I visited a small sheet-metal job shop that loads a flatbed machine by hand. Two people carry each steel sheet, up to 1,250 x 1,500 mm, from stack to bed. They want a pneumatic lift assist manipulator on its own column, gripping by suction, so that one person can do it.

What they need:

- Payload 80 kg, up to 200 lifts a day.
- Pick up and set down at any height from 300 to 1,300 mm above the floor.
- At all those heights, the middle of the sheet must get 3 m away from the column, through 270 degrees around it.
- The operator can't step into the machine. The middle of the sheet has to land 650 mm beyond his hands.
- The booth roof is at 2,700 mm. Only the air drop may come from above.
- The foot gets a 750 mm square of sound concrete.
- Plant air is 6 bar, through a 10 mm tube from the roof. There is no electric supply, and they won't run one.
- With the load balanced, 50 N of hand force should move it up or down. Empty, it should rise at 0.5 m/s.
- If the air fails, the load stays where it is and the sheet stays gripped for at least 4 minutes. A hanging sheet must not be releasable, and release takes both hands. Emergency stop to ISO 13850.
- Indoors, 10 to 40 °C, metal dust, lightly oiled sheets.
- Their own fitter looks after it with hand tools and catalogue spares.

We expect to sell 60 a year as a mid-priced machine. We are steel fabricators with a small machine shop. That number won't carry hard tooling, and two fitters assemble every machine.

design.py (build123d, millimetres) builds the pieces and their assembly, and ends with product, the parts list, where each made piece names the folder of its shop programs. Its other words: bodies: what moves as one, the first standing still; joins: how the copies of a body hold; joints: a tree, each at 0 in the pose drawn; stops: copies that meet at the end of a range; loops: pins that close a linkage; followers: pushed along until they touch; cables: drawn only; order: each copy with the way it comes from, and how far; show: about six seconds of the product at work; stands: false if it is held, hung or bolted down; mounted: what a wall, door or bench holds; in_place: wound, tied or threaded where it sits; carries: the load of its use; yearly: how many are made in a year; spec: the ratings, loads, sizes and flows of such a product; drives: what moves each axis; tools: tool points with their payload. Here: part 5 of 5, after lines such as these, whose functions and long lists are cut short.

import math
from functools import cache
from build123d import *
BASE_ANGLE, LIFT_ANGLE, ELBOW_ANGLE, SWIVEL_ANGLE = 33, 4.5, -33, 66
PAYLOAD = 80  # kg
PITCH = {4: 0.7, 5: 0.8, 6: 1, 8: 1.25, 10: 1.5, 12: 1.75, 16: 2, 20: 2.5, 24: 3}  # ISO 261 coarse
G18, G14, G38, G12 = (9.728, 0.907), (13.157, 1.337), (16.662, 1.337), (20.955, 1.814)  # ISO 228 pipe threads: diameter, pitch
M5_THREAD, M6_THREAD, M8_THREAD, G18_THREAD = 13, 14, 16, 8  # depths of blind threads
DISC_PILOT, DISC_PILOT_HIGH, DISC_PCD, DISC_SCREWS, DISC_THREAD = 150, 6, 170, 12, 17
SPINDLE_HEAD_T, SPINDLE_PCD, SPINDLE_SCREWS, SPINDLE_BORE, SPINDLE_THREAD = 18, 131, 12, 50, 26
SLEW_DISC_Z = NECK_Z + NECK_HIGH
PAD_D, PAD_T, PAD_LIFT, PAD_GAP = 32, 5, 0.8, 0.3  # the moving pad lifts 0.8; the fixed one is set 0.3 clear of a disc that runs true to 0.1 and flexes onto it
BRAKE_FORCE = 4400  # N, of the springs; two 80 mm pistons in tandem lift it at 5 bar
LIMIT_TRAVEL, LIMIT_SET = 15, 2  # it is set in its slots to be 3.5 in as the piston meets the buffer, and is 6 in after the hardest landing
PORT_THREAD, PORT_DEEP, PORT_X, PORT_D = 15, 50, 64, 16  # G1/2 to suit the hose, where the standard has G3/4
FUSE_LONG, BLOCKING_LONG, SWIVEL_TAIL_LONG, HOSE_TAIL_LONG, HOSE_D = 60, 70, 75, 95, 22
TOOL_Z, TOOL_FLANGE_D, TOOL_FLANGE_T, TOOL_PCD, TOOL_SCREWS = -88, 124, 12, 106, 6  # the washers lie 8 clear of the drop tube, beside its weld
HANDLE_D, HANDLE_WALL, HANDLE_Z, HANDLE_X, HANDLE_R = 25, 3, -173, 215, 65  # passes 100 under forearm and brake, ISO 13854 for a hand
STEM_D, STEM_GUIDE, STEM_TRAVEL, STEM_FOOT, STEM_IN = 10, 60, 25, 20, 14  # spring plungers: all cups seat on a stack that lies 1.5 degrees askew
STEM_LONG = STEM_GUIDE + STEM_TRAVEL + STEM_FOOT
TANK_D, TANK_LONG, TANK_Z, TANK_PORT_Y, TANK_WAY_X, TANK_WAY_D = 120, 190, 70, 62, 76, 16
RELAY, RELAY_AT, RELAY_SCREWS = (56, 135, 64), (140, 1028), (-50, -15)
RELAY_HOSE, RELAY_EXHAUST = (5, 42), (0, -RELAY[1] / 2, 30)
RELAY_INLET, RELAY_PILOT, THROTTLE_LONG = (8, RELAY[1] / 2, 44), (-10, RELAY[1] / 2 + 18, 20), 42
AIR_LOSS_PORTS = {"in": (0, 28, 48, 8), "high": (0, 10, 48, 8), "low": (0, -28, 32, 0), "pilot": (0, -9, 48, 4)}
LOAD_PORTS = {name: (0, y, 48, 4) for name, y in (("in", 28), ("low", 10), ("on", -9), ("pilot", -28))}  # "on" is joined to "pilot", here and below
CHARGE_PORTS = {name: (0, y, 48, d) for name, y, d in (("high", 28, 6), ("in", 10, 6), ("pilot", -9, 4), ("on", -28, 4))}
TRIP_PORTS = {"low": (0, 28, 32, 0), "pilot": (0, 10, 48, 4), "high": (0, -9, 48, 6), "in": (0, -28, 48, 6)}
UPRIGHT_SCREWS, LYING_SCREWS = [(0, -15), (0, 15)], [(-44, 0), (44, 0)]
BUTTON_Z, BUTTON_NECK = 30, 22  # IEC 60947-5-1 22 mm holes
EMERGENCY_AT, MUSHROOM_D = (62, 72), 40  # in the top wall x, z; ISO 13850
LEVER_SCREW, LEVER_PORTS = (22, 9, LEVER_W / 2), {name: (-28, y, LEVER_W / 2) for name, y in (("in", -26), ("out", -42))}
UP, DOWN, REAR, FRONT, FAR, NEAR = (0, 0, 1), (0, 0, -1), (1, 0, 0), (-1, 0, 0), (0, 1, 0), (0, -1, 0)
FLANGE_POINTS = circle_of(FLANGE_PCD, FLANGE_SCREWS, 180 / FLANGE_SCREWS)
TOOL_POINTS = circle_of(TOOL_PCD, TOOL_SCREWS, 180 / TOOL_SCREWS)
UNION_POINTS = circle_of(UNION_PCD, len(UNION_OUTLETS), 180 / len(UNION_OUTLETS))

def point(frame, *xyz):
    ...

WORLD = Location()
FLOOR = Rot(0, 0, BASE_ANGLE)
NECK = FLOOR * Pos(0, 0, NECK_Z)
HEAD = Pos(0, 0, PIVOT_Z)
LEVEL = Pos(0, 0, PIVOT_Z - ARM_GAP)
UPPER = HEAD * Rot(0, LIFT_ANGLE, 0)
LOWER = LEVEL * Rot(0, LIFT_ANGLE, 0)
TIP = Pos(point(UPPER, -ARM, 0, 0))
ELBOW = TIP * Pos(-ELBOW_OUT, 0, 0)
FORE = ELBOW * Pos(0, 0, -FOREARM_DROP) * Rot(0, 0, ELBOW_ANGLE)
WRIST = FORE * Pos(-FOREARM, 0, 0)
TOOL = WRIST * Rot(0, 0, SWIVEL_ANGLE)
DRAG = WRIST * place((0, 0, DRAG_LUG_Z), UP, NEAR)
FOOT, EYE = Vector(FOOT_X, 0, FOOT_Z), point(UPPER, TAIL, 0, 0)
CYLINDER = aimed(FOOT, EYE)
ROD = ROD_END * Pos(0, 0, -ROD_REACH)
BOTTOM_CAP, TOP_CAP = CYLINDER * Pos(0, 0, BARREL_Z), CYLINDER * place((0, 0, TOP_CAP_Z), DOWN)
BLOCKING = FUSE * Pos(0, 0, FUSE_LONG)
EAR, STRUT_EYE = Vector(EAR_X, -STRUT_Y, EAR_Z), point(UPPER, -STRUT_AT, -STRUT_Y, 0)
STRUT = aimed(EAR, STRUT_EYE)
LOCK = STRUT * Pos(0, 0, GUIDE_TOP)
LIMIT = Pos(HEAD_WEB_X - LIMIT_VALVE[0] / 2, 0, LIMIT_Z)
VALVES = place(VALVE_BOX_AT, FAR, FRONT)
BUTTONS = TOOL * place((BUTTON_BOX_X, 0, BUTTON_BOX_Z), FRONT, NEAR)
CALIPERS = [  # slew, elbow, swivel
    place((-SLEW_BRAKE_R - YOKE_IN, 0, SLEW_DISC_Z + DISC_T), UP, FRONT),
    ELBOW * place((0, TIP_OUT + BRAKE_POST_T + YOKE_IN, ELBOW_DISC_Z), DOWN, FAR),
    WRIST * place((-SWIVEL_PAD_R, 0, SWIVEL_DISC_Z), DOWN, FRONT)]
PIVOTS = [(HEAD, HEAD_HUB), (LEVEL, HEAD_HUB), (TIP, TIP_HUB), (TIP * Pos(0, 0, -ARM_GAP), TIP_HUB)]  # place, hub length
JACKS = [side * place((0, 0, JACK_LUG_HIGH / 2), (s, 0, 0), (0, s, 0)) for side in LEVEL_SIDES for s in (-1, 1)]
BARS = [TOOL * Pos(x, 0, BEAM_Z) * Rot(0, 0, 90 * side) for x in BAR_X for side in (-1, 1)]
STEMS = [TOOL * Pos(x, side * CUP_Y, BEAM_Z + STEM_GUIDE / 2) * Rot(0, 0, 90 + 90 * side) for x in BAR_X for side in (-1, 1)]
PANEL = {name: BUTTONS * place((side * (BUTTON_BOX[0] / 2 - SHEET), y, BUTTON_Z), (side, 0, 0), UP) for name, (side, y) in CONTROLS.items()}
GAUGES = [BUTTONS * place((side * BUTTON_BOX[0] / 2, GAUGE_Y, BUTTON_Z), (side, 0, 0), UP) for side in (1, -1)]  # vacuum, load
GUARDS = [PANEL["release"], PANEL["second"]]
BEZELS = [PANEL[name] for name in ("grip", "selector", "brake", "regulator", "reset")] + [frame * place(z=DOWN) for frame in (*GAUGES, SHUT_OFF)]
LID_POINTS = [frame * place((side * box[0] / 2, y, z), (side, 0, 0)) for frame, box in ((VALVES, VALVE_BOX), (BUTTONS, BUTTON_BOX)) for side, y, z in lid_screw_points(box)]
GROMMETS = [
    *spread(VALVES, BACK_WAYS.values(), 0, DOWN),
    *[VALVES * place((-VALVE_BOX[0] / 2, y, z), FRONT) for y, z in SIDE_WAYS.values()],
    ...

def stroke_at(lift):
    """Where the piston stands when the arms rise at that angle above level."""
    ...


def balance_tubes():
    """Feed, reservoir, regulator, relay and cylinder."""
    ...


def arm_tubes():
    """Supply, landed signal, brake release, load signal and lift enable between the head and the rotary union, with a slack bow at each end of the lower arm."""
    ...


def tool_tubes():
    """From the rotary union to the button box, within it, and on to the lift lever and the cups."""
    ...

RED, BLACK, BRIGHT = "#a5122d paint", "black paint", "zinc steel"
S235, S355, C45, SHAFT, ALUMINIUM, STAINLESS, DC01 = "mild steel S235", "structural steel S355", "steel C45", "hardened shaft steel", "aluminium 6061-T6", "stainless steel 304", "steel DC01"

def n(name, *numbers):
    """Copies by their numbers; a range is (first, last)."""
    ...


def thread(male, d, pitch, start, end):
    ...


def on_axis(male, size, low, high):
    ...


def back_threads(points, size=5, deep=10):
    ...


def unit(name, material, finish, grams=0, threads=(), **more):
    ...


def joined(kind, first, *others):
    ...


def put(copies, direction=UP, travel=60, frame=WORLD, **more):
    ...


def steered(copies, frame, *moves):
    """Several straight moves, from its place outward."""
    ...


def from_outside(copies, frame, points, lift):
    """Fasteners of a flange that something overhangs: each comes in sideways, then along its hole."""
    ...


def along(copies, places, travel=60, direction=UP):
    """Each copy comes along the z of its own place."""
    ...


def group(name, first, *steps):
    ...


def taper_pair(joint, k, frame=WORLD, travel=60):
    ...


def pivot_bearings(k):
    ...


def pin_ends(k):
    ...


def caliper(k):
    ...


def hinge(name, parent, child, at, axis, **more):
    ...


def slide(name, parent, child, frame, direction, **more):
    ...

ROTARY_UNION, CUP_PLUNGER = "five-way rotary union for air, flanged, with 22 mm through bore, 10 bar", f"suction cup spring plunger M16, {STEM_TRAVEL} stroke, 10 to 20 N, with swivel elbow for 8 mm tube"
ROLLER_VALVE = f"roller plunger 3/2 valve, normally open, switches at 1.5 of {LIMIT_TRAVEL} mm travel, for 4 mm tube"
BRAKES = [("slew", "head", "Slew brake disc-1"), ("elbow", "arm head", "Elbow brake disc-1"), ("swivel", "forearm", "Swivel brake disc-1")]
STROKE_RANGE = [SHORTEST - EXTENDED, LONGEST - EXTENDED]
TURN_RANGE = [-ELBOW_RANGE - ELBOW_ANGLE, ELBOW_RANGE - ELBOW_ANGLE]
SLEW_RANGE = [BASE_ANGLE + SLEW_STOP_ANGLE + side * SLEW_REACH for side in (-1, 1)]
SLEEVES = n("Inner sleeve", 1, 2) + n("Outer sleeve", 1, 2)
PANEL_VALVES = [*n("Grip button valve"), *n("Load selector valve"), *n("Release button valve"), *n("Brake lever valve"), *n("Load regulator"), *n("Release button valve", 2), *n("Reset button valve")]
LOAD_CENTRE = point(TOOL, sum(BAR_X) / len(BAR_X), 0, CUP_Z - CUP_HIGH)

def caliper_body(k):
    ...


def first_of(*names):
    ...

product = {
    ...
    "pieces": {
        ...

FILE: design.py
        "Beam plug": unit("ribbed tube insert 60x60", "LDPE", "black plastic"),
        "Bar plug": unit("ribbed tube insert 40x40", "LDPE", "black plastic"),
        "Suction cup": unit("flat suction cup 110 mm NBR with M16 nut", "rubber NBR", "black rubber", 140, [on_axis(False, (16, 2), 0, -STEM_IN)]),
        "Stem guide": unit(CUP_PLUNGER, "brass C360", "nickel", 0, [on_axis(True, (16, 2), 0, -STEM_GUIDE)]),
        "Cup stem": unit(CUP_PLUNGER, STAINLESS, "stainless steel", 0, [on_axis(True, (16, 2), STEM_FOOT - STEM_LONG, -STEM_LONG)]),
        "Beam elbow": unit("long push-in elbow G1/4 with sealing ring, for 10 mm tube", "brass C360", "nickel", 50, [on_axis(True, G14, 0, -7)]),
        "Vacuum manifold": unit("vacuum manifold, two 10 mm ports, six 8 mm outlets", ALUMINIUM, "#a5122d paint", 170),
        "Reservoir": unit("air reservoir 1.6 l, 10 bar, with drain cock", S235, BLACK, 2300, [thread(False, *G38, (-TANK_D / 2 - 3, TANK_PORT_Y, TANK_Z), (11 - TANK_D / 2, TANK_PORT_Y, TANK_Z))]),
        "Check valve": unit("elbow non-return valve G3/8 for 10 mm tube", "brass C360", "nickel", 0, [on_axis(True, G38, 0, -10)]),
        "Relay valve": unit("pilot-operated relieving booster relay G1/2, 10 bar", ALUMINIUM, BLACK, 900, back_threads([(0, y) for y in RELAY_SCREWS], 6, 14)
                            + [thread(False, *G12, (*RELAY_HOSE, 0), (*RELAY_HOSE, 14)), *(thread(False, *G38, at, Vector(at) + Vector(0, deep, 0)) for at, deep in ((RELAY_EXHAUST, 12), (RELAY_INLET, -12)))]),
        "Inlet throttle": unit("one-way flow control valve G3/8 for 10 mm tube", "brass C360", "nickel", 0, [on_axis(True, G38, 0, -10)]),
        "Exhaust throttle": unit("exhaust throttle with silencer G3/8", "brass C360", "brass", 0, [on_axis(True, G38, 0, -10)]),
        "Shut-off valve": unit("lockable 3/2 shut-off valve, panel mounting, for 10 mm tube", ALUMINIUM, "anodised aluminium", 90, [on_axis(True, (BUTTON_NECK, 1), 0, -11)]),
        "Filter regulator": unit("filter regulator G1/2, 40 um, with gauge, 10 bar", ALUMINIUM, "light grey paint", 750, back_threads(UPRIGHT_SCREWS)),
        "Precision regulator": unit("precision regulator 0.1 to 8 bar with gauge", ALUMINIUM, "light grey paint", 350, back_threads(UPRIGHT_SCREWS)),
        "Pilot reservoir": unit("pilot air reservoir 0.1 l with 0.3 mm inlet restrictor, 10 bar", ALUMINIUM, "anodised aluminium", 180, back_threads(UPRIGHT_SCREWS)),
        **{name: unit(f"adjustable pressure-operated {ways} valve, 0.5 to 8 bar", ALUMINIUM, "anodised aluminium", 150,
                      back_threads(UPRIGHT_SCREWS) + [thread(False, *G18, (x, y, z), (x, y, z - G18_THREAD)) for x, y, z, size in ports.values() if not size])
           for name, ways, ports in (("Air loss valve", "5/2", AIR_LOSS_PORTS), ("Load sensing valve", "3/2", LOAD_PORTS), ("Charge valve", "3/2", CHARGE_PORTS), ("Trip valve", "5/2", TRIP_PORTS))},
        **{name: unit("air-piloted 3/2 valve with spring return, for 6 mm tube", ALUMINIUM, "anodised aluminium", 100, back_threads(UPRIGHT_SCREWS)) for name in ("Tracking valve", "Latch valve")},
        "Whistle": unit("air whistle G1/8", "brass C360", "brass", 0, [on_axis(True, G18, 0, -6)]),
        "Limit valve": unit(ROLLER_VALVE, ALUMINIUM, "anodised aluminium", 100),
        "Limit plunger": unit(ROLLER_VALVE, STAINLESS, "stainless steel", 25),
        "Shuttle valve": unit("shuttle valve for 6 mm tube", ALUMINIUM, "anodised aluminium", 60, back_threads(UPRIGHT_SCREWS)),
        "Pilot shuttle valve": unit("shuttle valve with a tee at one inlet, for 4 mm tube", ALUMINIUM, "anodised aluminium", 60, back_threads(UPRIGHT_SCREWS)),
        "Distributor": unit("air distributor block G1/4, four ports", ALUMINIUM, "anodised aluminium", 210, back_threads(LYING_SCREWS)),
        "Ejector unit": unit("air-piloted vacuum ejector with 5/2 memory valve, blow-off, non-return valve, filter and 5/2 pneumatic vacuum switch", ALUMINIUM, "dark grey paint", 380, back_threads(UPRIGHT_SCREWS)),
        "Delay valve": unit("pneumatic time delay valve 0.25 to 5 s", ALUMINIUM, "anodised aluminium", 70, back_threads(UPRIGHT_SCREWS)),
        "Splitter": unit("air distributor block G1/8, four ports", ALUMINIUM, "anodised aluminium", 70, back_threads(UPRIGHT_SCREWS)),
        # each hand valve is drawn as one piece with its button, knob or lever
        **{f"{name} valve": unit(f"{kind} panel valve, 22 mm", "PA6-GF30", "black plastic", 65, [on_axis(True, (BUTTON_NECK, 1), 0, 11)])
           for name, kind in (("Grip button", "push-button 3/2"), ("Release button", "push-button 3/2"), ("Brake lever", "latching lever 3/2"), ("Load selector", "two-position rotary knob 3/2"),
                              ("Reset button", "push-button 3/2 change-over"), ("Emergency stop", "normally open 3/2"))},
        "Emergency stop head": unit(f"red mushroom head {MUSHROOM_D} mm, latching, twist to release, on a panel nut M22x1", "PA6-GF30", "#d01818 plastic", 0, [on_axis(False, (BUTTON_NECK, 1), 0, 12)]),
        "Lift lever valve": unit(f"hold-to-run lever 3/2 valve with a clamp for a {HANDLE_D} mm bar, for 4 mm tube", ALUMINIUM, BLACK, 150, [thread(False, 5, PITCH[5], (LEVER_SCREW[0], -1, LEVER_SCREW[2]), (LEVER_SCREW[0], -LEVER_SCREW[1], LEVER_SCREW[2]))]),
        "Load regulator": unit("relieving panel regulator 0.5 to 4 bar with return flow, locking knob and sealable stop, 22 mm", ALUMINIUM, "anodised aluminium", 110, [on_axis(True, (BUTTON_NECK, 1), 0, 11)]),
        **{name: unit(f"panel {kind} gauge 50 mm, {span} bar, with 22 mm neck", STAINLESS, "stainless steel", 90, [on_axis(True, (BUTTON_NECK, 1), 0, -11)])
           for name, kind, span in (("Vacuum gauge", "vacuum", "-1 to 0"), ("Load gauge", "pressure", "0 to 4"))},
        "Button guard": unit("panel nut M22x1 with guard collar", ALUMINIUM, "anodised aluminium", 0, [on_axis(False, (BUTTON_NECK, 1), 0, 10)]),
        "Bezel": unit("panel nut M22x1", "brass C360", "chrome", 0, [on_axis(False, (BUTTON_NECK, 1), 0, 8)]),
    },
    "bodies": {
        "column": first_of("Base plate"),
        "head": first_of("Slew spindle", "Slew shield", "Slew ring nut", "Spindle flange", "Post flange", "Post collar", "Post", "Head plate", "Near cheek", "Far cheek", "Head web", "Cylinder rib", "Foot boss", "Brake rib",
                         "Upper pin", "Lower pin", "Reservoir", "Check valve", "Relay valve", "Inlet throttle", "Exhaust throttle", "Hose tail", "Limit valve", "Valve box", "Valve box lid",
                         "Shut-off valve", "Filter regulator", "Precision regulator", "Pilot reservoir", "Air loss valve", "Load sensing valve", "Charge valve", "Tracking valve", "Shuttle valve", "Distributor", "Whistle")
                + n("Slew bearing cone", 1, 2) + n("Spindle screw", (1, SPINDLE_SCREWS)) + n("Post screw", (1, 8)) + n("Foot bush", 1, 2) + n("Box bracket", 1, 2) + n("Levelling block", 1, 2) + n("Levelling washer", (1, 8))
                + n("Levelling screw", (1, 8)) + n("Jack lug", (1, 4)) + n("Jack screw", (1, 4)) + n("Jack nut", (1, 4)) + n("Stand off", (1, 8)) + n("Cheek cover", 1, 2) + n("Cover screw", (1, 8))
                + n("Pivot bearing inner", (1, 4)) + n("Inner sleeve", 1, 2) + n("Sleeve ring", (1, 4)) + n("Pivot spacer", (1, 4)) + n("End washer", (1, 4)) + n("Pin screw with thread lock", (1, 4))
                + n("Brake gusset", 1, 2) + n("Strut ear", 1, 2) + n("Ear bush", 1, 2) + n("Limit valve screw", 1, 2) + n("Reservoir screw with thread lock", (1, 4))
                + n("Relay screw", 1, 2) + n("Valve screw", (1, 18)) + n("Box screw", (1, 4)) + n("Clinch nut", (1, 4)) + n("Lid screw with thread lock", (1, 4)) + n("Grommet", (1, 6)) + n("Bezel", 8) + caliper_body(1),
        "upper arm": first_of("Upper arm", "Inner hub", "Outer hub", "Cylinder pin", "Rod eye ball", "Nut plate", "Strut block", "Strut eye ball", "Strut eye screw")
                     + n("Strut washer", 1, 2) + n("Tail plate", 1, 2) + n("Pivot bearing outer", 1, 2, 5, 6) + n("Eye spacer", 1, 2) + n("End washer", 9, 10) + n("Pin screw with thread lock", 9, 10) + n("Strut block screw", (1, 4)),
        "lower arm": n("Lower arm") + n("Inner hub", 2) + n("Outer hub", 2) + n("Pivot bearing outer", 3, 4, 7, 8) + n("Tube clamp", 1, 2) + n("Tube clamp screw", (1, 4)),
        "arm head": first_of("Arm head web", "Elbow housing", "Elbow seal") + n("Arm head plate", 1, 2) + n("Arm head deck", 1, 2) + n("Elbow bearing cup", 1, 2) + n("Grease nipple", 3, 4) + n("Outer pin", 1, 2) + n("Pivot bearing inner", (5, 8))
                    + n("Outer sleeve", 1, 2) + n("Sleeve ring", (5, 8)) + n("Pivot spacer", (5, 8)) + n("End washer", (5, 8)) + n("Pin screw with thread lock", (5, 8)) + n("Tube clamp", 3) + n("Tube clamp screw", 5, 6) + caliper_body(2),
        "forearm": first_of("Forearm", "Elbow spindle", "Elbow shield", "Elbow ring nut", "Elbow brake disc", "Stop buffer", "Stop nut", "Swivel housing", "Swivel seal", "Drag lug", "Drag plunger", "Drag nut", "Union casing", "Union stay")
                   + n("Elbow bearing cone", 1, 2) + n("Elbow disc screw", (1, 4)) + n("Elbow disc pin", (1, 4)) + n("Swivel bearing cup", 1, 2) + n("Grease nipple", 5, 6) + n("Stay screw", 1, 2) + n("Grommet", 11, 12) + caliper_body(3),
        "tool": first_of("Swivel spindle", "Swivel shield", "Swivel ring nut", "Swivel brake disc", "Union shaft", "Tool flange", "Drop tube", "Beam", "Knee gusset", "Handle", "Grip bar", "Grip", "Beam plug", "Beam elbow", "Manifold pad", "Vacuum manifold",
                         "Button box", "Button box lid", "Ejector unit", "Delay valve", "Splitter", "Trip valve", "Latch valve", "Pilot shuttle valve", "Grip button valve", "Brake lever valve", "Load selector valve",
                         "Load regulator", "Reset button valve", "Emergency stop valve", "Emergency stop head", "Lift lever valve", "Lever clamp screw", "Vacuum gauge", "Load gauge")
                + n("Swivel bearing cone", 1, 2) + n("Swivel disc screw", (1, 4)) + n("Swivel disc pin", (1, 4)) + n("Union screw", (1, len(UNION_POINTS))) + n("Tool screw", (1, TOOL_SCREWS)) + n("Tool washer", (1, TOOL_SCREWS)) + n("Beam bulkhead", 1, 2) + n("Box lug", 1, 2)
                + n("Cross bar", (1, 6)) + n("Bar plug", (1, 6)) + n("Stem guide", (1, 6)) + n("Stem nut", (1, 12)) + n("Manifold screw", 1, 2) + n("Shuttle valve", 2) + n("Whistle", 2) + n("Release button valve", 1, 2)
                + n("Button guard", 1, 2) + n("Bezel", (1, 7)) + n("Valve screw", (19, 32)) + n("Button box screw with thread lock", (1, 4)) + n("Clinch nut", (5, 8)) + n("Lid screw with thread lock", (5, 8)) + n("Grommet", (7, 10)),

        "barrel": first_of("Clevis plate", "Bottom cap", "Barrel", "Top cap", "Gland", "Gland O-ring", "Rod bush", "Rod seal", "Wiper", "Breather", "Bleed valve", "Hose burst valve", "Blocking valve", "Swivel hose tail", "Foot pin", "Pin keeper")
                  + n("Clevis lug", 1, 2) + n("Barrel O-ring", 1, 2) + n("Buffer ring", 1, 2) + n("Tie rod", (1, 4)) + n("Tie washer", (1, 8)) + n("Tie nut", (1, 8)) + n("Gland screw", (1, 4))
                  + n("Keeper screw", 1, 2) + n("End washer", 11, 12) + n("Pin screw with thread lock", 11, 12),
        "piston": first_of("Piston rod", "Piston", "Piston seal", "Guide ring", "Piston O-ring", "Piston washer", "Piston nut", "Rod eye nut", "Rod eye"),
        "rod guide": first_of("Trunnion", "Rod guide", "Rod lock") + n("Trunnion screw", 1, 2),
        "brake rod": first_of("Brake rod", "Strut eye", "Strut eye nut"),
        "limit plunger": n("Limit plunger"),
        **{f"cup {k}": n("Cup stem", k) + n("Suction cup", k) for k in range(1, 7)},
        **{f"{name} pad": n("Brake piston", k) + n("Brake plunger", k) + n("Moving pad", k) for k, (name, _, _) in enumerate(BRAKES, 1)},
    },
    "joins": [
        # MAG fillet welds, made in jigs before any bearing, seal or paint goes on
        *joined("weld", "Column-1", first_of("Base plate", "Column flange"), n("Gusset", (1, 4))), *joined("weld", "Base plate-1", n("Gusset", (1, 4))),
        *joined("weld", "Post collar-1", first_of("Post flange", "Post", "Cylinder rib", "Brake rib")), *joined("weld", "Post-1", first_of("Head plate", "Cylinder rib"), n("Box bracket", 1, 2)),
        *joined("weld", "Post flange-1", first_of("Cylinder rib", "Brake rib")), *joined("weld", "Cylinder rib-1", n("Foot boss")), *joined("weld", "Brake rib-1", n("Brake post")),
        *joined("weld", "Post flange-1", n("Brake gusset", 1, 2)), *joined("weld", "Brake post-1", n("Brake gusset", 1, 2)),
        *joined("weld", "Head plate-1", first_of("Near cheek", "Far cheek", "Head web"), n("Strut ear", 1, 2)),
        *joined("weld", "Near cheek-1", n("Head web"), n("Jack lug", 1, 2)), *joined("weld", "Far cheek-1", n("Head web"), n("Jack lug", 3, 4)),
        *joined("weld", "Upper arm-1", first_of("Inner hub", "Outer hub", "Nut plate"), n("Tail plate", 1, 2)), *joined("weld", "Inner hub-1", n("Tail plate", 1, 2)),
        *joined("weld", "Lower arm-1", n("Inner hub", 2), n("Outer hub", 2)), *joined("weld", "Clevis plate-1", n("Clevis lug", 1, 2)),
        *[join for k in (1, 2) for join in joined("weld", f"Arm head deck-{k}", first_of("Elbow housing", "Arm head web"), n("Arm head plate", 1, 2))],
        *joined("weld", "Arm head web-1", n("Arm head plate", 1, 2)), *joined("weld", "Arm head plate-2", n("Brake post", 2)),
        *joined("weld", "Forearm-1", first_of("Elbow spindle", "Swivel housing")), *joined("weld", "Swivel housing-1", n("Brake post", 3), n("Drag lug")),
        *joined("weld", "Drop tube-1", first_of("Tool flange", "Beam", "Knee gusset", "Handle")), *joined("weld", "Beam-1", first_of("Knee gusset", "Handle", "Manifold pad"), n("Beam bulkhead", 1, 2), n("Cross bar", (1, 6))),
        *joined("weld", "Handle-1", n("Grip bar"), n("Box lug", 1, 2)),
        # pressed in; grommets, plugs and the grip are pushed home by hand
        *joined("press", "Slew neck-1", n("Slew bearing cup", 1, 2), n("Slew seal")), *joined("press", "Elbow housing-1", n("Elbow bearing cup", 1, 2), n("Elbow seal")),
        *joined("press", "Swivel housing-1", n("Swivel bearing cup", 1, 2), n("Swivel seal")),
        *[join for k, boss in enumerate(n("Inner hub", 1, 2) + n("Outer hub", 1, 2), 1) for join in joined("press", boss, n("Pivot bearing outer", 2 * k - 1, 2 * k))],
        *joined("press", "Foot boss-1", n("Foot bush", 1, 2)), *[[f"Strut ear-{k}", f"Ear bush-{k}", "press"] for k in (1, 2)], *joined("press", "Gland-1", n("Rod bush")),
        *[join for k, sleeve in enumerate(SLEEVES, 1) for join in joined("press", sleeve, n("Sleeve ring", 2 * k - 1, 2 * k))],
        *[join for joint in ("Elbow", "Swivel") for piece in ("spindle", "brake disc") for join in joined("press", f"{joint} {piece}-1", n(f"{joint} disc pin", (1, 4)))],
        *joined("press", "Valve box-1", n("Clinch nut", (1, 4)), n("Grommet", (1, 6))), *joined("press", "Button box-1", n("Clinch nut", (5, 8)), n("Grommet", (7, 9))),
        *joined("press", "Drop tube-1", n("Grommet", 10)), *joined("press", "Forearm-1", n("Grommet", 11)), *joined("press", "Elbow brake disc-1", n("Grommet", 12)),
        *joined("press", "Beam-1", n("Beam plug")), *[[f"Cross bar-{k}", f"Bar plug-{k}", "press"] for k in range(1, 7)], *joined("press", "Grip bar-1", n("Grip")),
        *joined("clamp", "Lift lever valve-1", n("Grip bar")),
        *joined("press", "Bottom cap-1", n("Barrel O-ring")), *joined("press", "Top cap-1", n("Barrel O-ring", 2)), *joined("press", "Gland-1", n("Gland O-ring")), *joined("press", "Piston-1", n("Piston seal")),
        # bonded; the piston with anaerobic retaining compound. The threads of plungers and rod guide, and the screws of spindle, discs, tool flange, trunnion, strut block and strut eye take thread lock
        *joined("glue", "Piston rod-1", n("Piston")),
        *joined("glue", "Bottom cap-1", n("Buffer ring")), *joined("glue", "Top cap-1", n("Buffer ring", 2)),
        *[join for k in (1, 2, 3) for join in joined("glue", f"Pad adjuster-{k}", n("Fixed pad", k)) + joined("glue", f"Brake plunger-{k}", n("Moving pad", k))],
    ],
    "joints": [
        # slew, elbow and swivel are moved by hand, and are drawn with their brakes off; the slew's stop keeps the feed from winding up, and goes in the hole that suits the site
        hinge("slew", "column", "head", (0, 0, SLEW_DISC_Z), UP, range=SLEW_RANGE, holds_by="hand"),
        # the lift and the joints that follow it have no range of their own: the ends of the stroke hold the arms to 27 degrees above and below level, 1280 of lift
        hinge("lift", "head", "upper arm", HEAD.position, FAR),
        hinge("lower pivot", "head", "lower arm", LEVEL.position, FAR),
        hinge("outer pivot", "upper arm", "arm head", TIP.position, FAR),
        # the elbow folds right in with the frame pointing along the forearm; a frame that is turned toward the column meets it sooner
        hinge("elbow", "arm head", "forearm", ELBOW.position, UP, range=TURN_RANGE, holds_by="hand", after={"swivel": 180 - SWIVEL_ANGLE}),
        # the drag plunger's 8 N m keep the off-centre load from drifting with the brake off
        hinge("swivel", "forearm", "tool", WRIST.position, UP, holds_by="hand"),
        hinge("foot", "head", "barrel", FOOT, FAR),
        slide("stroke", "barrel", "piston", ROD, UP, range=STROKE_RANGE),
        hinge("trunnion", "head", "rod guide", EAR, FAR),
        slide("brake stroke", "rod guide", "brake rod", LOCK, UP),
        *[slide(f"{name} brake", body, f"{name} pad", frame, DOWN, range=[0, PAD_LIFT]) for (name, body, _), frame in zip(BRAKES, CALIPERS)],
        slide("bottom limit", "head", "limit plunger", LIMIT, DOWN, range=[0, LIMIT_TRAVEL]),
        *[slide(f"cup {k}", "tool", f"cup {k}", frame, UP, range=[0, STEM_TRAVEL], holds_by="load") for k, frame in enumerate(STEMS, 1)],
    ],
    "loops": [
        {"between": ["lower arm", "arm head"], "at": list(PIVOTS[3][0].position), "axis": FAR},
        {"between": ["piston", "upper arm"], "at": list(EYE), "axis": FAR},
        {"between": ["brake rod", "upper arm"], "at": list(STRUT_EYE), "axis": FAR},
    ],
    "followers": [{"joint": "bottom limit", "between": ["Limit plunger-1", "Lower arm-1"], "toward": -1}],
    "stops": [
        *[{"joint": "stroke", "at": at, "between": ["Piston-1", buffer]} for at, buffer in zip(STROKE_RANGE, n("Buffer ring", 1, 2))],
        *[{"joint": "elbow", "at": at, "between": ["Stop buffer-1", "Caliper yoke-2"]} for at in TURN_RANGE],
        *[{"joint": "slew", "at": at, "between": ["Stop buffer-2", "Caliper yoke-1"]} for at in SLEW_RANGE],
        *[{"joint": "bottom limit", "at": at, "between": first_of("Limit plunger", "Limit valve")} for at in (0, LIMIT_TRAVEL)],
        *[{"joint": f"cup {k}", "at": at, "between": n("Cup stem", k) + n("Stem guide", k)} for k in range(1, 7) for at in (0, STEM_TRAVEL)],
        *[{"joint": f"{name} brake", "at": at, "between": pair} for k, (name, _, disc) in enumerate(BRAKES, 1)
          for at, pair in ((0, n("Brake piston", k) + n("Brake cylinder", k)), (PAD_LIFT, n("Moving pad", k) + [disc]))],
    ],
    "drives": [
        # 6 bar on the 200/40 annulus is 18.1 kN: 4400 N m at the lift axis on the tail's shortest lever; its brake is the rod lock on the strut
        {"joint": "stroke", "by": ["Barrel-1", "Piston-1"], "rated": 18000, "peak": 18000, "speed": 100, "brake": True},
        # springs apply them and air lifts them; at a friction of 0.3 two pads hold the discs with 480, 380 and 290 N m, which is 130, 180 and 310 N on the load at full reach
        *[{"joint": f"{name} brake", "by": n("Brake cylinder", k) + n("Brake piston", k), "rated": BRAKE_FORCE, "peak": BRAKE_FORCE, "speed": 20} for k, (name, _, _) in enumerate(BRAKES, 1)],
    ],
    "tools": [{"on": "Beam-1", "at": list(LOAD_CENTRE), "payload_kg": PAYLOAD}],
    "carries": [{"on": n("Cross bar", (1, 6)), "newtons": round(9.81 * PAYLOAD)}],
    # The control is wholly pneumatic: one supply, plant air at 6 bar, and no electric part.
    # Feed, 10 mm blue, slack from the roof: shut-off valve, filter regulator, non-return valve, reservoir, distributor.
    # Lift cylinder: the pilot reservoir (6 mm) pilots the relay, which feeds the rod side through the 13 mm hose, the blocking valve and the hose burst valve.
    #   Throttles on the relay's inlet and exhaust pass 600 Nl/min, which is 0.5 m/s with the tool empty; a torn hose shuts the burst valve.
    # Sensing: a 4 mm tube leaves the cylinder by the bleed valve's orifice, and reaches the load sensing valve, the charge valve and the tracking valve.
    # Tool: five tubes along the arms and through the rotary union carry supply (8 mm), load signal and brake release (6 mm), landed signal and lift enable (4 mm).
    # Grip: the button sets the ejector's memory valve (4 mm); vacuum runs to the gauge (4 mm), to manifold and beam (10 mm), and to each cup (8 mm). Gripping lifts nothing.
    # Balance: there are two settings, and the hand does the rest. The precision regulator balances the empty tool (2.25 bar). The load regulator is set by its gauge for the batch of sheets
    #   (0.1 bar for 6 kg; its stop is sealed at 3.6 bar), has air only while the cups hold, and is switched in by the load selector. The head's shuttle valve passes the higher of the two.
    # Lift: the lift lever is hold-to-run. Squeezed, it opens the blocking valve, and the tracking valve lets the setting into the pilot reservoir, at 0.5 bar/s. Let go, the blocking valve
    #   shuts the cylinder and the lift stops, after running on some 30 mm, or up to 180 mm if the setting is badly wrong; the pilot reservoir then follows the cylinder, so that the next squeeze starts from balance, whatever has been turned meanwhile.
    # Brakes: all four are spring-applied. The brake lever's air feeds the lift lever and lifts swivel, elbow and slew brake; it goes on to the rod lock if the charge valve finds 1.9 bar in the cylinder.
    # Stop and reset: the brake lever's air comes through latch valve, reset button and emergency stop, and pilots the latch valve. Once it has been cut, by the emergency stop, the trip or
    #   loss of air, it stays cut until the reset button is pressed.
    # Release: the open rod lock's signal passes the limit valve (the arm is off its bottom stop) and the load sensing valve (the cylinder is within 0.1 bar of empty), and so says that the load rests
    #   on something, if it weighs well over 6 kg and friction doesn't hold it up. That landed signal passes both guarded release buttons, one for each hand, and after the delay valve's 1 s resets the ejector.
    #   A torn sensing tube reads under 1.9 bar: the rod lock shuts, and there is no landed signal.
    # Lost load: the latch valve is fed through the tool's shuttle valve, by the vacuum switch while the cups hold, and else by the trip valve while the pilot shuttle valve brings "landed" or "free".
    #   Vacuum that fails under a hanging load so drops the latch, which shuts brakes and cylinder, and the trip valve blows its whistle. To land the sheet, one hand holds the reset button and
    #   the other the lift lever: it sinks from balance, and stops when either lets go. If the sheet has fallen, the rod lock stays shut until the lift lever has let the cylinder down to empty.
    # Loss of air, or shut-off: the air loss valve is piloted from ahead of the non-return valve (4 mm). It vents the arm's supply, so that brakes and blocking valve shut, and empties the
    #   reservoir through its whistle. Behind the ejector's non-return valve, 4 l of vacuum hold the payload for 5 minutes at a leak of 0.35 l/min; a frame passes its test at half that leak.
    #   The rod lock holds arm and payload with no air in the cylinder. With its release screw turned in, the bleed valve lowers the load; it also empties the cylinder for service.
    "cables": balance_tubes() + arm_tubes() + tool_tubes(),
    # Each weldment is bored and painted between its last weld and its first bought part; the tubes are laid before the lids and covers go on
    "order": [
        group("column", n("Base plate"), put(n("Column")), put(n("Column flange")), *[put(n("Gusset", k + 1), REAR, 220, FLOOR * Rot(0, 0, 45 + 90 * k)) for k in range(4)]),
        group("fork", n("Head plate"), put(n("Head web")), put(n("Near cheek"), NEAR), put(n("Far cheek"), FAR), put(n("Jack lug", 1, 2), NEAR), put(n("Jack lug", 3, 4), FAR), put(n("Strut ear", 1, 2), FRONT)),
        group("rib", n("Cylinder rib"), put(n("Foot boss"), NEAR, 80)),
        group("head", n("Post flange"), put(n("Post collar")), put(n("Post")), put(["@rib"], REAR), put(n("Brake rib"), FRONT), put(n("Brake post"), FRONT), put(n("Brake gusset"), NEAR), put(n("Brake gusset", 2), FAR),
              put(n("Box bracket", 1, 2), FAR), put(["@fork"]), put(n("Foot bush"), NEAR), put(n("Foot bush", 2), FAR), put(n("Ear bush"), FAR, 30), put(n("Ear bush", 2), NEAR, 30)),
        *[group(f"sleeve {k}", [sleeve], put(n("Sleeve ring", 2 * k - 1), NEAR, 20), put(n("Sleeve ring", 2 * k), FAR, 20)) for k, sleeve in enumerate(SLEEVES, 1)],
        group("upper arm", n("Upper arm"), put(n("Nut plate"), REAR, 460, UPPER), put(n("Inner hub"), REAR, 60, UPPER), put(n("Outer hub"), FRONT, 60, UPPER), put(n("Tail plate"), NEAR), put(n("Tail plate", 2), FAR),
              *pivot_bearings(1), *pivot_bearings(3), put(n("Strut block"), NEAR), put(n("Strut block screw", (1, 4)), NEAR)),
        group("lower arm", n("Lower arm"), put(n("Inner hub", 2), REAR, 60, LOWER), put(n("Outer hub", 2), FRONT, 60, LOWER),
              *pivot_bearings(2), *pivot_bearings(4), put(n("Tube clamp", 1, 2), UP, 40, LOWER), put(n("Tube clamp screw", (1, 4)), UP, 45, LOWER)),
        group("arm head", n("Elbow housing"), put(n("Arm head deck"), DOWN, 90), put(n("Arm head deck", 2), UP, 90), put(n("Arm head web"), REAR), put(n("Arm head plate"), NEAR), put(n("Arm head plate", 2), FAR),
              put(n("Brake post", 2), FAR), taper_pair("Elbow", 1), put(n("Elbow seal"), DOWN, 30), put(n("Grease nipple", 3, 4), FRONT, 20), put(n("Tube clamp", 3), FAR), put(n("Tube clamp screw", 5, 6), FAR)),
        group("forearm", n("Forearm"), put(n("Elbow spindle"), REAR, 60, FORE), put(n("Swivel housing"), FRONT, 60, FORE), put(n("Brake post", 3), FRONT, 30, FORE), put(n("Drag lug"), REAR, 30, DRAG), put(n("Grommet", 11), UP, 20),
              taper_pair("Swivel", 1), put(n("Swivel seal"), DOWN, 30), put(n("Swivel spindle"), DOWN, 180), taper_pair("Swivel", 2), put(n("Swivel shield"), UP, 40), put(n("Swivel ring nut"), UP, 40), put(n("Grease nipple", 5, 6), FAR, 20, WRIST),
              put(n("Swivel brake disc"), UP, 30), put(n("Swivel disc pin", (1, 4)), UP, 30), put(n("Swivel disc screw", (1, 4)), UP, 30), put(n("Drag plunger"), DOWN), put(n("Drag nut"), DOWN, 20),
              put(first_of("Union shaft", "Union casing"), UP, 30), put(n("Union screw", (1, len(UNION_POINTS))), UP, 140)),
        group("button box", n("Button box"), *along(n("Clinch nut", (5, 8)), LID_POINTS[4:], 10, DOWN), *along(n("Grommet", (7, 9)), GROMMETS[6:], 20),
              *along(first_of("Vacuum gauge", "Load gauge"), GAUGES, 40), *[steered([copy], frame, (0, 0, -35), (100, 0, 0)) for copy, frame in zip(n("Bezel", 6, 7), GAUGES)],
              *[steered([valve], frame, (0, 0, -45), (100, 0, 0)) for valve, frame in zip(PANEL_VALVES, PANEL.values())], *along(n("Bezel", (1, 5)), BEZELS, 50), *along(n("Button guard", 1, 2), GUARDS, 30),
              steered(n("Emergency stop valve"), BUTTONS, (0, -25, 0), (0, 0, 70)), put(n("Emergency stop head"), UP, 30),
              put(first_of("Ejector unit", "Delay valve", "Splitter", "Trip valve", "Latch valve", "Pilot shuttle valve") + n("Shuttle valve", 2), UP, 120, BUTTONS),
              put(n("Valve screw", (19, 32)), DOWN, 20, BUTTONS), put(n("Whistle", 2), UP, 90, BUTTONS)),
        *[group(f"stem {k}", n("Stem guide", k) + n("Cup stem", k), put(n("Stem nut", k), DOWN, 110)) for k in range(1, 7)],
        *[group(f"tool screw {k}", n("Tool screw", k), put(n("Tool washer", k), UP, 30)) for k in range(1, TOOL_SCREWS + 1)],
        group("drop tube", n("Drop tube"), put(n("Tool flange"))),
        group("tool", n("Beam"), put(n("Beam bulkhead"), FRONT, 80, TOOL), put(n("Beam bulkhead", 2), REAR, 40, TOOL), put(n("Manifold pad")), put(["@drop tube"]),
              put(n("Knee gusset"), (0.7071, 0, 0.7071), 40, TOOL), put(n("Handle"), (0.7071, 0, 0.7071), 5, TOOL), put(n("Grip bar"), NEAR, 30, TOOL),
              put(n("Box lug", 1, 2), FAR, 90, TOOL), *along(n("Cross bar", (1, 6)), BARS, 30, REAR), put(n("Lift lever valve"), NEAR, 160, TOOL), put(n("Lever clamp screw"), UP, 30),
              put(n("Grip"), NEAR, 130, TOOL), put(n("Beam plug"), REAR, 20, TOOL), put(n("Grommet", 10), REAR, 20, TOOL),
              *along(n("Bar plug", (1, 6)), BARS, 20, REAR), *[put([f"@stem {k}"], UP, 110) for k in range(1, 7)], put(n("Stem nut", (7, 12)), DOWN), put(n("Suction cup", (1, 6)), DOWN, 30),
              put(n("Vacuum manifold")), put(n("Manifold screw", 1, 2)), put(n("Beam elbow"), UP, 30), steered(["@button box"], BUTTONS, (0, 0, 10), (260, 0, 0)), put(n("Button box screw with thread lock", (1, 4)), UP, 100, BUTTONS),
              steered(n("Button box lid"), BUTTONS, (0, 0, 25), (260, 0, 0)), *along(n("Lid screw with thread lock", (5, 8)), LID_POINTS[4:], 20)),
        group("clevis", n("Clevis plate"), put(n("Clevis lug", 1, 2), DOWN, 30, CYLINDER)),
        group("piston", n("Piston rod"), put(n("Piston O-ring"), DOWN, 60, CYLINDER), put(n("Piston"), DOWN, 90, CYLINDER), put(n("Piston washer"), DOWN, 60, CYLINDER), put(n("Piston nut"), DOWN, 60, CYLINDER),
              put(n("Piston seal"), UP, 40, CYLINDER), {"put": n("Guide ring"), "in_place": "wound"}),  # the cut band is sprung round its groove
        group("gland", n("Gland"), put(n("Rod seal"), DOWN, 70, CYLINDER), put(n("Wiper"), UP, 20, CYLINDER), put(n("Rod bush"), DOWN, 60, CYLINDER), put(n("Gland O-ring"), DOWN, 30, CYLINDER)),
        group("top cap", n("Top cap"), put(n("Barrel O-ring", 2), DOWN, 20, CYLINDER), put(n("Buffer ring", 2), DOWN, 20, CYLINDER), put(["@gland"], UP, 50, CYLINDER), put(n("Gland screw", (1, 4)), UP, 60, CYLINDER)),
        group("cylinder", n("Bottom cap"), put(n("Barrel O-ring"), UP, 20, CYLINDER), put(n("Buffer ring"), UP, 20, CYLINDER), put(n("Barrel"), UP, 40, CYLINDER), put(["@piston"], UP, 270, CYLINDER),
              put(["@top cap"], UP, 330, CYLINDER), put(["@clevis"], DOWN, 30, CYLINDER), put(n("Tie rod", (1, 4)), UP, 520, CYLINDER),
              put(n("Tie washer", (1, 4)), DOWN, 40, CYLINDER), put(n("Tie nut", (1, 4)), DOWN, 40, CYLINDER), put(n("Tie washer", (5, 8)), UP, 40, CYLINDER), put(n("Tie nut", (5, 8)), UP, 40, CYLINDER),
              put(n("Rod eye nut"), UP, 80, CYLINDER), put(first_of("Rod eye", "Rod eye ball"), UP, 70, CYLINDER),
              put(first_of("Breather", "Hose burst valve"), REAR, 30, CYLINDER), put(n("Blocking valve"), REAR, 30, CYLINDER), put(n("Bleed valve"), FAR, 30)),
        group("lift brake", n("Trunnion"), put(n("Rod guide"), UP, 50, STRUT), put(n("Rod lock"), UP, 30, STRUT)),
        group("brake rod", n("Brake rod"), put(n("Strut eye nut"), UP, 50, STRUT), put(first_of("Strut eye", "Strut eye ball"), UP, 40, STRUT)),
        group("spindle", n("Spindle flange"), put(n("Slew spindle"), UP, 310), put(n("Spindle screw", (1, SPINDLE_SCREWS)))),
        group("slew unit", n("Slew neck"), taper_pair("Slew", 2), put(n("Slew seal"), UP, 30), put(n("Slew brake disc"), UP, 30), put(n("Slew disc screw", (1, DISC_SCREWS)), UP, 30), put(["@spindle"], UP, 260),
              taper_pair("Slew", 1), put(n("Slew shield"), DOWN, 40), put(n("Slew ring nut"), DOWN, 40), put(n("Grease nipple", 1, 2), FAR, 20, NECK)),
        group("valve box", n("Valve box"), *along(n("Clinch nut", (1, 4)), LID_POINTS, 10, DOWN), *along(n("Grommet", (1, 6)), GROMMETS, 20),
              put(n("Shut-off valve"), UP, 40), steered(n("Bezel", 8), VALVES, (0, -35, 0), (0, 0, 80)),
              put(first_of("Filter regulator", "Precision regulator", "Pilot reservoir", "Air loss valve", "Load sensing valve", "Charge valve", "Tracking valve", "Shuttle valve", "Distributor"), FAR, 150),
              put(n("Valve screw", (1, 18)), NEAR, 20), put(n("Whistle"), FAR, 120)),
        group("relay", n("Relay valve"), put(n("Exhaust throttle"), DOWN, 30), put(n("Inlet throttle"), UP, 30), put(n("Hose tail"), FAR, 30)),  # the hose's fixed end goes in on the bench, its swivel nut on last
        group("reservoir", n("Reservoir"), put(n("Check valve"), FRONT, 30)),

        {"put": ["@column"]}, put(n("Anchor", (1, 8)), UP, 70), put(n("Anchor washer", (1, 8))), put(n("Anchor nut", (1, 8))),
        put(["@slew unit"]), *from_outside(n("Neck screw", (1, 8)), NECK, FLANGE_POINTS, -70), *from_outside(n("Neck washer", (1, 8)), NECK, FLANGE_POINTS, 30), *from_outside(n("Neck nut", (1, 8)), NECK, FLANGE_POINTS, 30),
        put(n("Stop buffer", 2), UP, 30), put(n("Stop nut", 2), DOWN, 20), put(["@head"]), *from_outside(n("Post screw", (1, 8)), WORLD, FLANGE_POINTS, 50), *caliper(1),
        put(["@reservoir"], UP, 580), put(n("Reservoir screw with thread lock", (1, 4)), UP, 20), put(first_of("Limit valve", "Limit plunger"), FRONT, 30), put(n("Limit valve screw", 1, 2), FRONT, 40),
        put(["@relay"], NEAR, 160), put(n("Relay screw", 1, 2), FAR, 40),
        put(n("Levelling block"), NEAR), put(n("Levelling block", 2), FAR), put(n("Levelling washer", (1, 4)), NEAR), put(n("Levelling washer", (5, 8)), FAR), put(n("Levelling screw", (1, 4)), NEAR), put(n("Levelling screw", (5, 8)), FAR),
        *along(n("Jack nut", (1, 4)), JACKS), *along(n("Jack screw", (1, 4)), JACKS),
        put(["@lower arm"], FRONT, 200, LOWER), put(n("Lower pin"), NEAR, 300), *pin_ends(2),
        put(["@upper arm"], UP, 170), put(n("Upper pin"), NEAR, 260), *pin_ends(1),
        put(["@arm head"], FRONT, 120), put(n("Outer pin", 1, 2), NEAR, 190), *pin_ends(3), *pin_ends(4),
        put(["@cylinder"], REAR, 200), put(n("Foot pin"), NEAR, 170), put(n("Pin keeper"), FAR, 40), put(n("Keeper screw", 1, 2), FAR, 40), *pin_ends(6),
        put(n("Eye spacer", 1, 2), UP, 90), put(n("Cylinder pin"), NEAR, 170), *pin_ends(5), put(n("Swivel hose tail"), REAR, 30, CYLINDER),
        put(["@lift brake"], FRONT, 80), put(n("Trunnion screw"), NEAR, 40), put(n("Trunnion screw", 2), FAR, 40),
        put(["@brake rod"], UP, 250, STRUT), put(n("Strut washer"), UP, 60), put(n("Strut washer", 2), NEAR, 20), put(n("Strut eye screw"), NEAR, 50),
        put(["@forearm"], DOWN, 340), taper_pair("Elbow", 2), put(n("Elbow shield")), put(n("Elbow ring nut"), UP, 40), put(n("Elbow brake disc"), UP, 30), put(n("Elbow disc pin", (1, 4)), UP, 30), put(n("Elbow disc screw", (1, 4)), UP, 30),
        put(n("Stop buffer"), UP, 30), put(n("Stop nut"), DOWN, 20), put(n("Grommet", 12), UP, 20), *caliper(2),
        *caliper(3), put(n("Union stay"), REAR, 30, CALIPERS[2]), put(n("Stay screw", 1, 2), UP, 30), put(["@tool"], DOWN, 30), *from_outside([f"@tool screw {k}" for k in range(1, TOOL_SCREWS + 1)], TOOL, TOOL_POINTS, -35),
        put(["@valve box"], FAR), put(n("Box screw", (1, 4)), FAR, 150), put(n("Valve box lid"), FAR, 30), *along(n("Lid screw with thread lock", (1, 4)), LID_POINTS, 20),
        put(n("Stand off", (1, 4)), NEAR, 20), put(n("Stand off", (5, 8)), FAR, 20), put(n("Cheek cover"), NEAR), put(n("Cheek cover", 2), FAR), put(n("Cover screw", (1, 4)), NEAR, 20), put(n("Cover screw", (5, 8)), FAR, 20),
    ],
    "show": [
        {"move": {"stroke": stroke_at(22)}, "seconds": 1.2},
        {"move": {"slew": 55, "elbow": 75, "swivel": -70}, "seconds": 2},
        {"move": {"stroke": stroke_at(-20)}, "seconds": 1.6},
        {"move": {"stroke": stroke_at(15), "slew": 15, "elbow": -85, "swivel": 125}, "seconds": 2.2},
        {"move": {"stroke": 0, "slew": 0, "elbow": 0, "swivel": 0}, "seconds": 1.6},
    ],
    "stands": False,
    "mounted": n("Base plate") + n("Anchor", (1, 8)),
    "spec": {
        "grams": 385000,
        "loads": [{"in": "Barrel-1", "bar": 6}],
        "flows": [{"of": "air", "bar": 6, "in": list(point(BLOCKING, 0, 0, BLOCKING_LONG + SWIVEL_TAIL_LONG - 8)), "out": list(point(TOP_CAP, PORT_X, 0, 40)), "bore": 10}],
    },
}
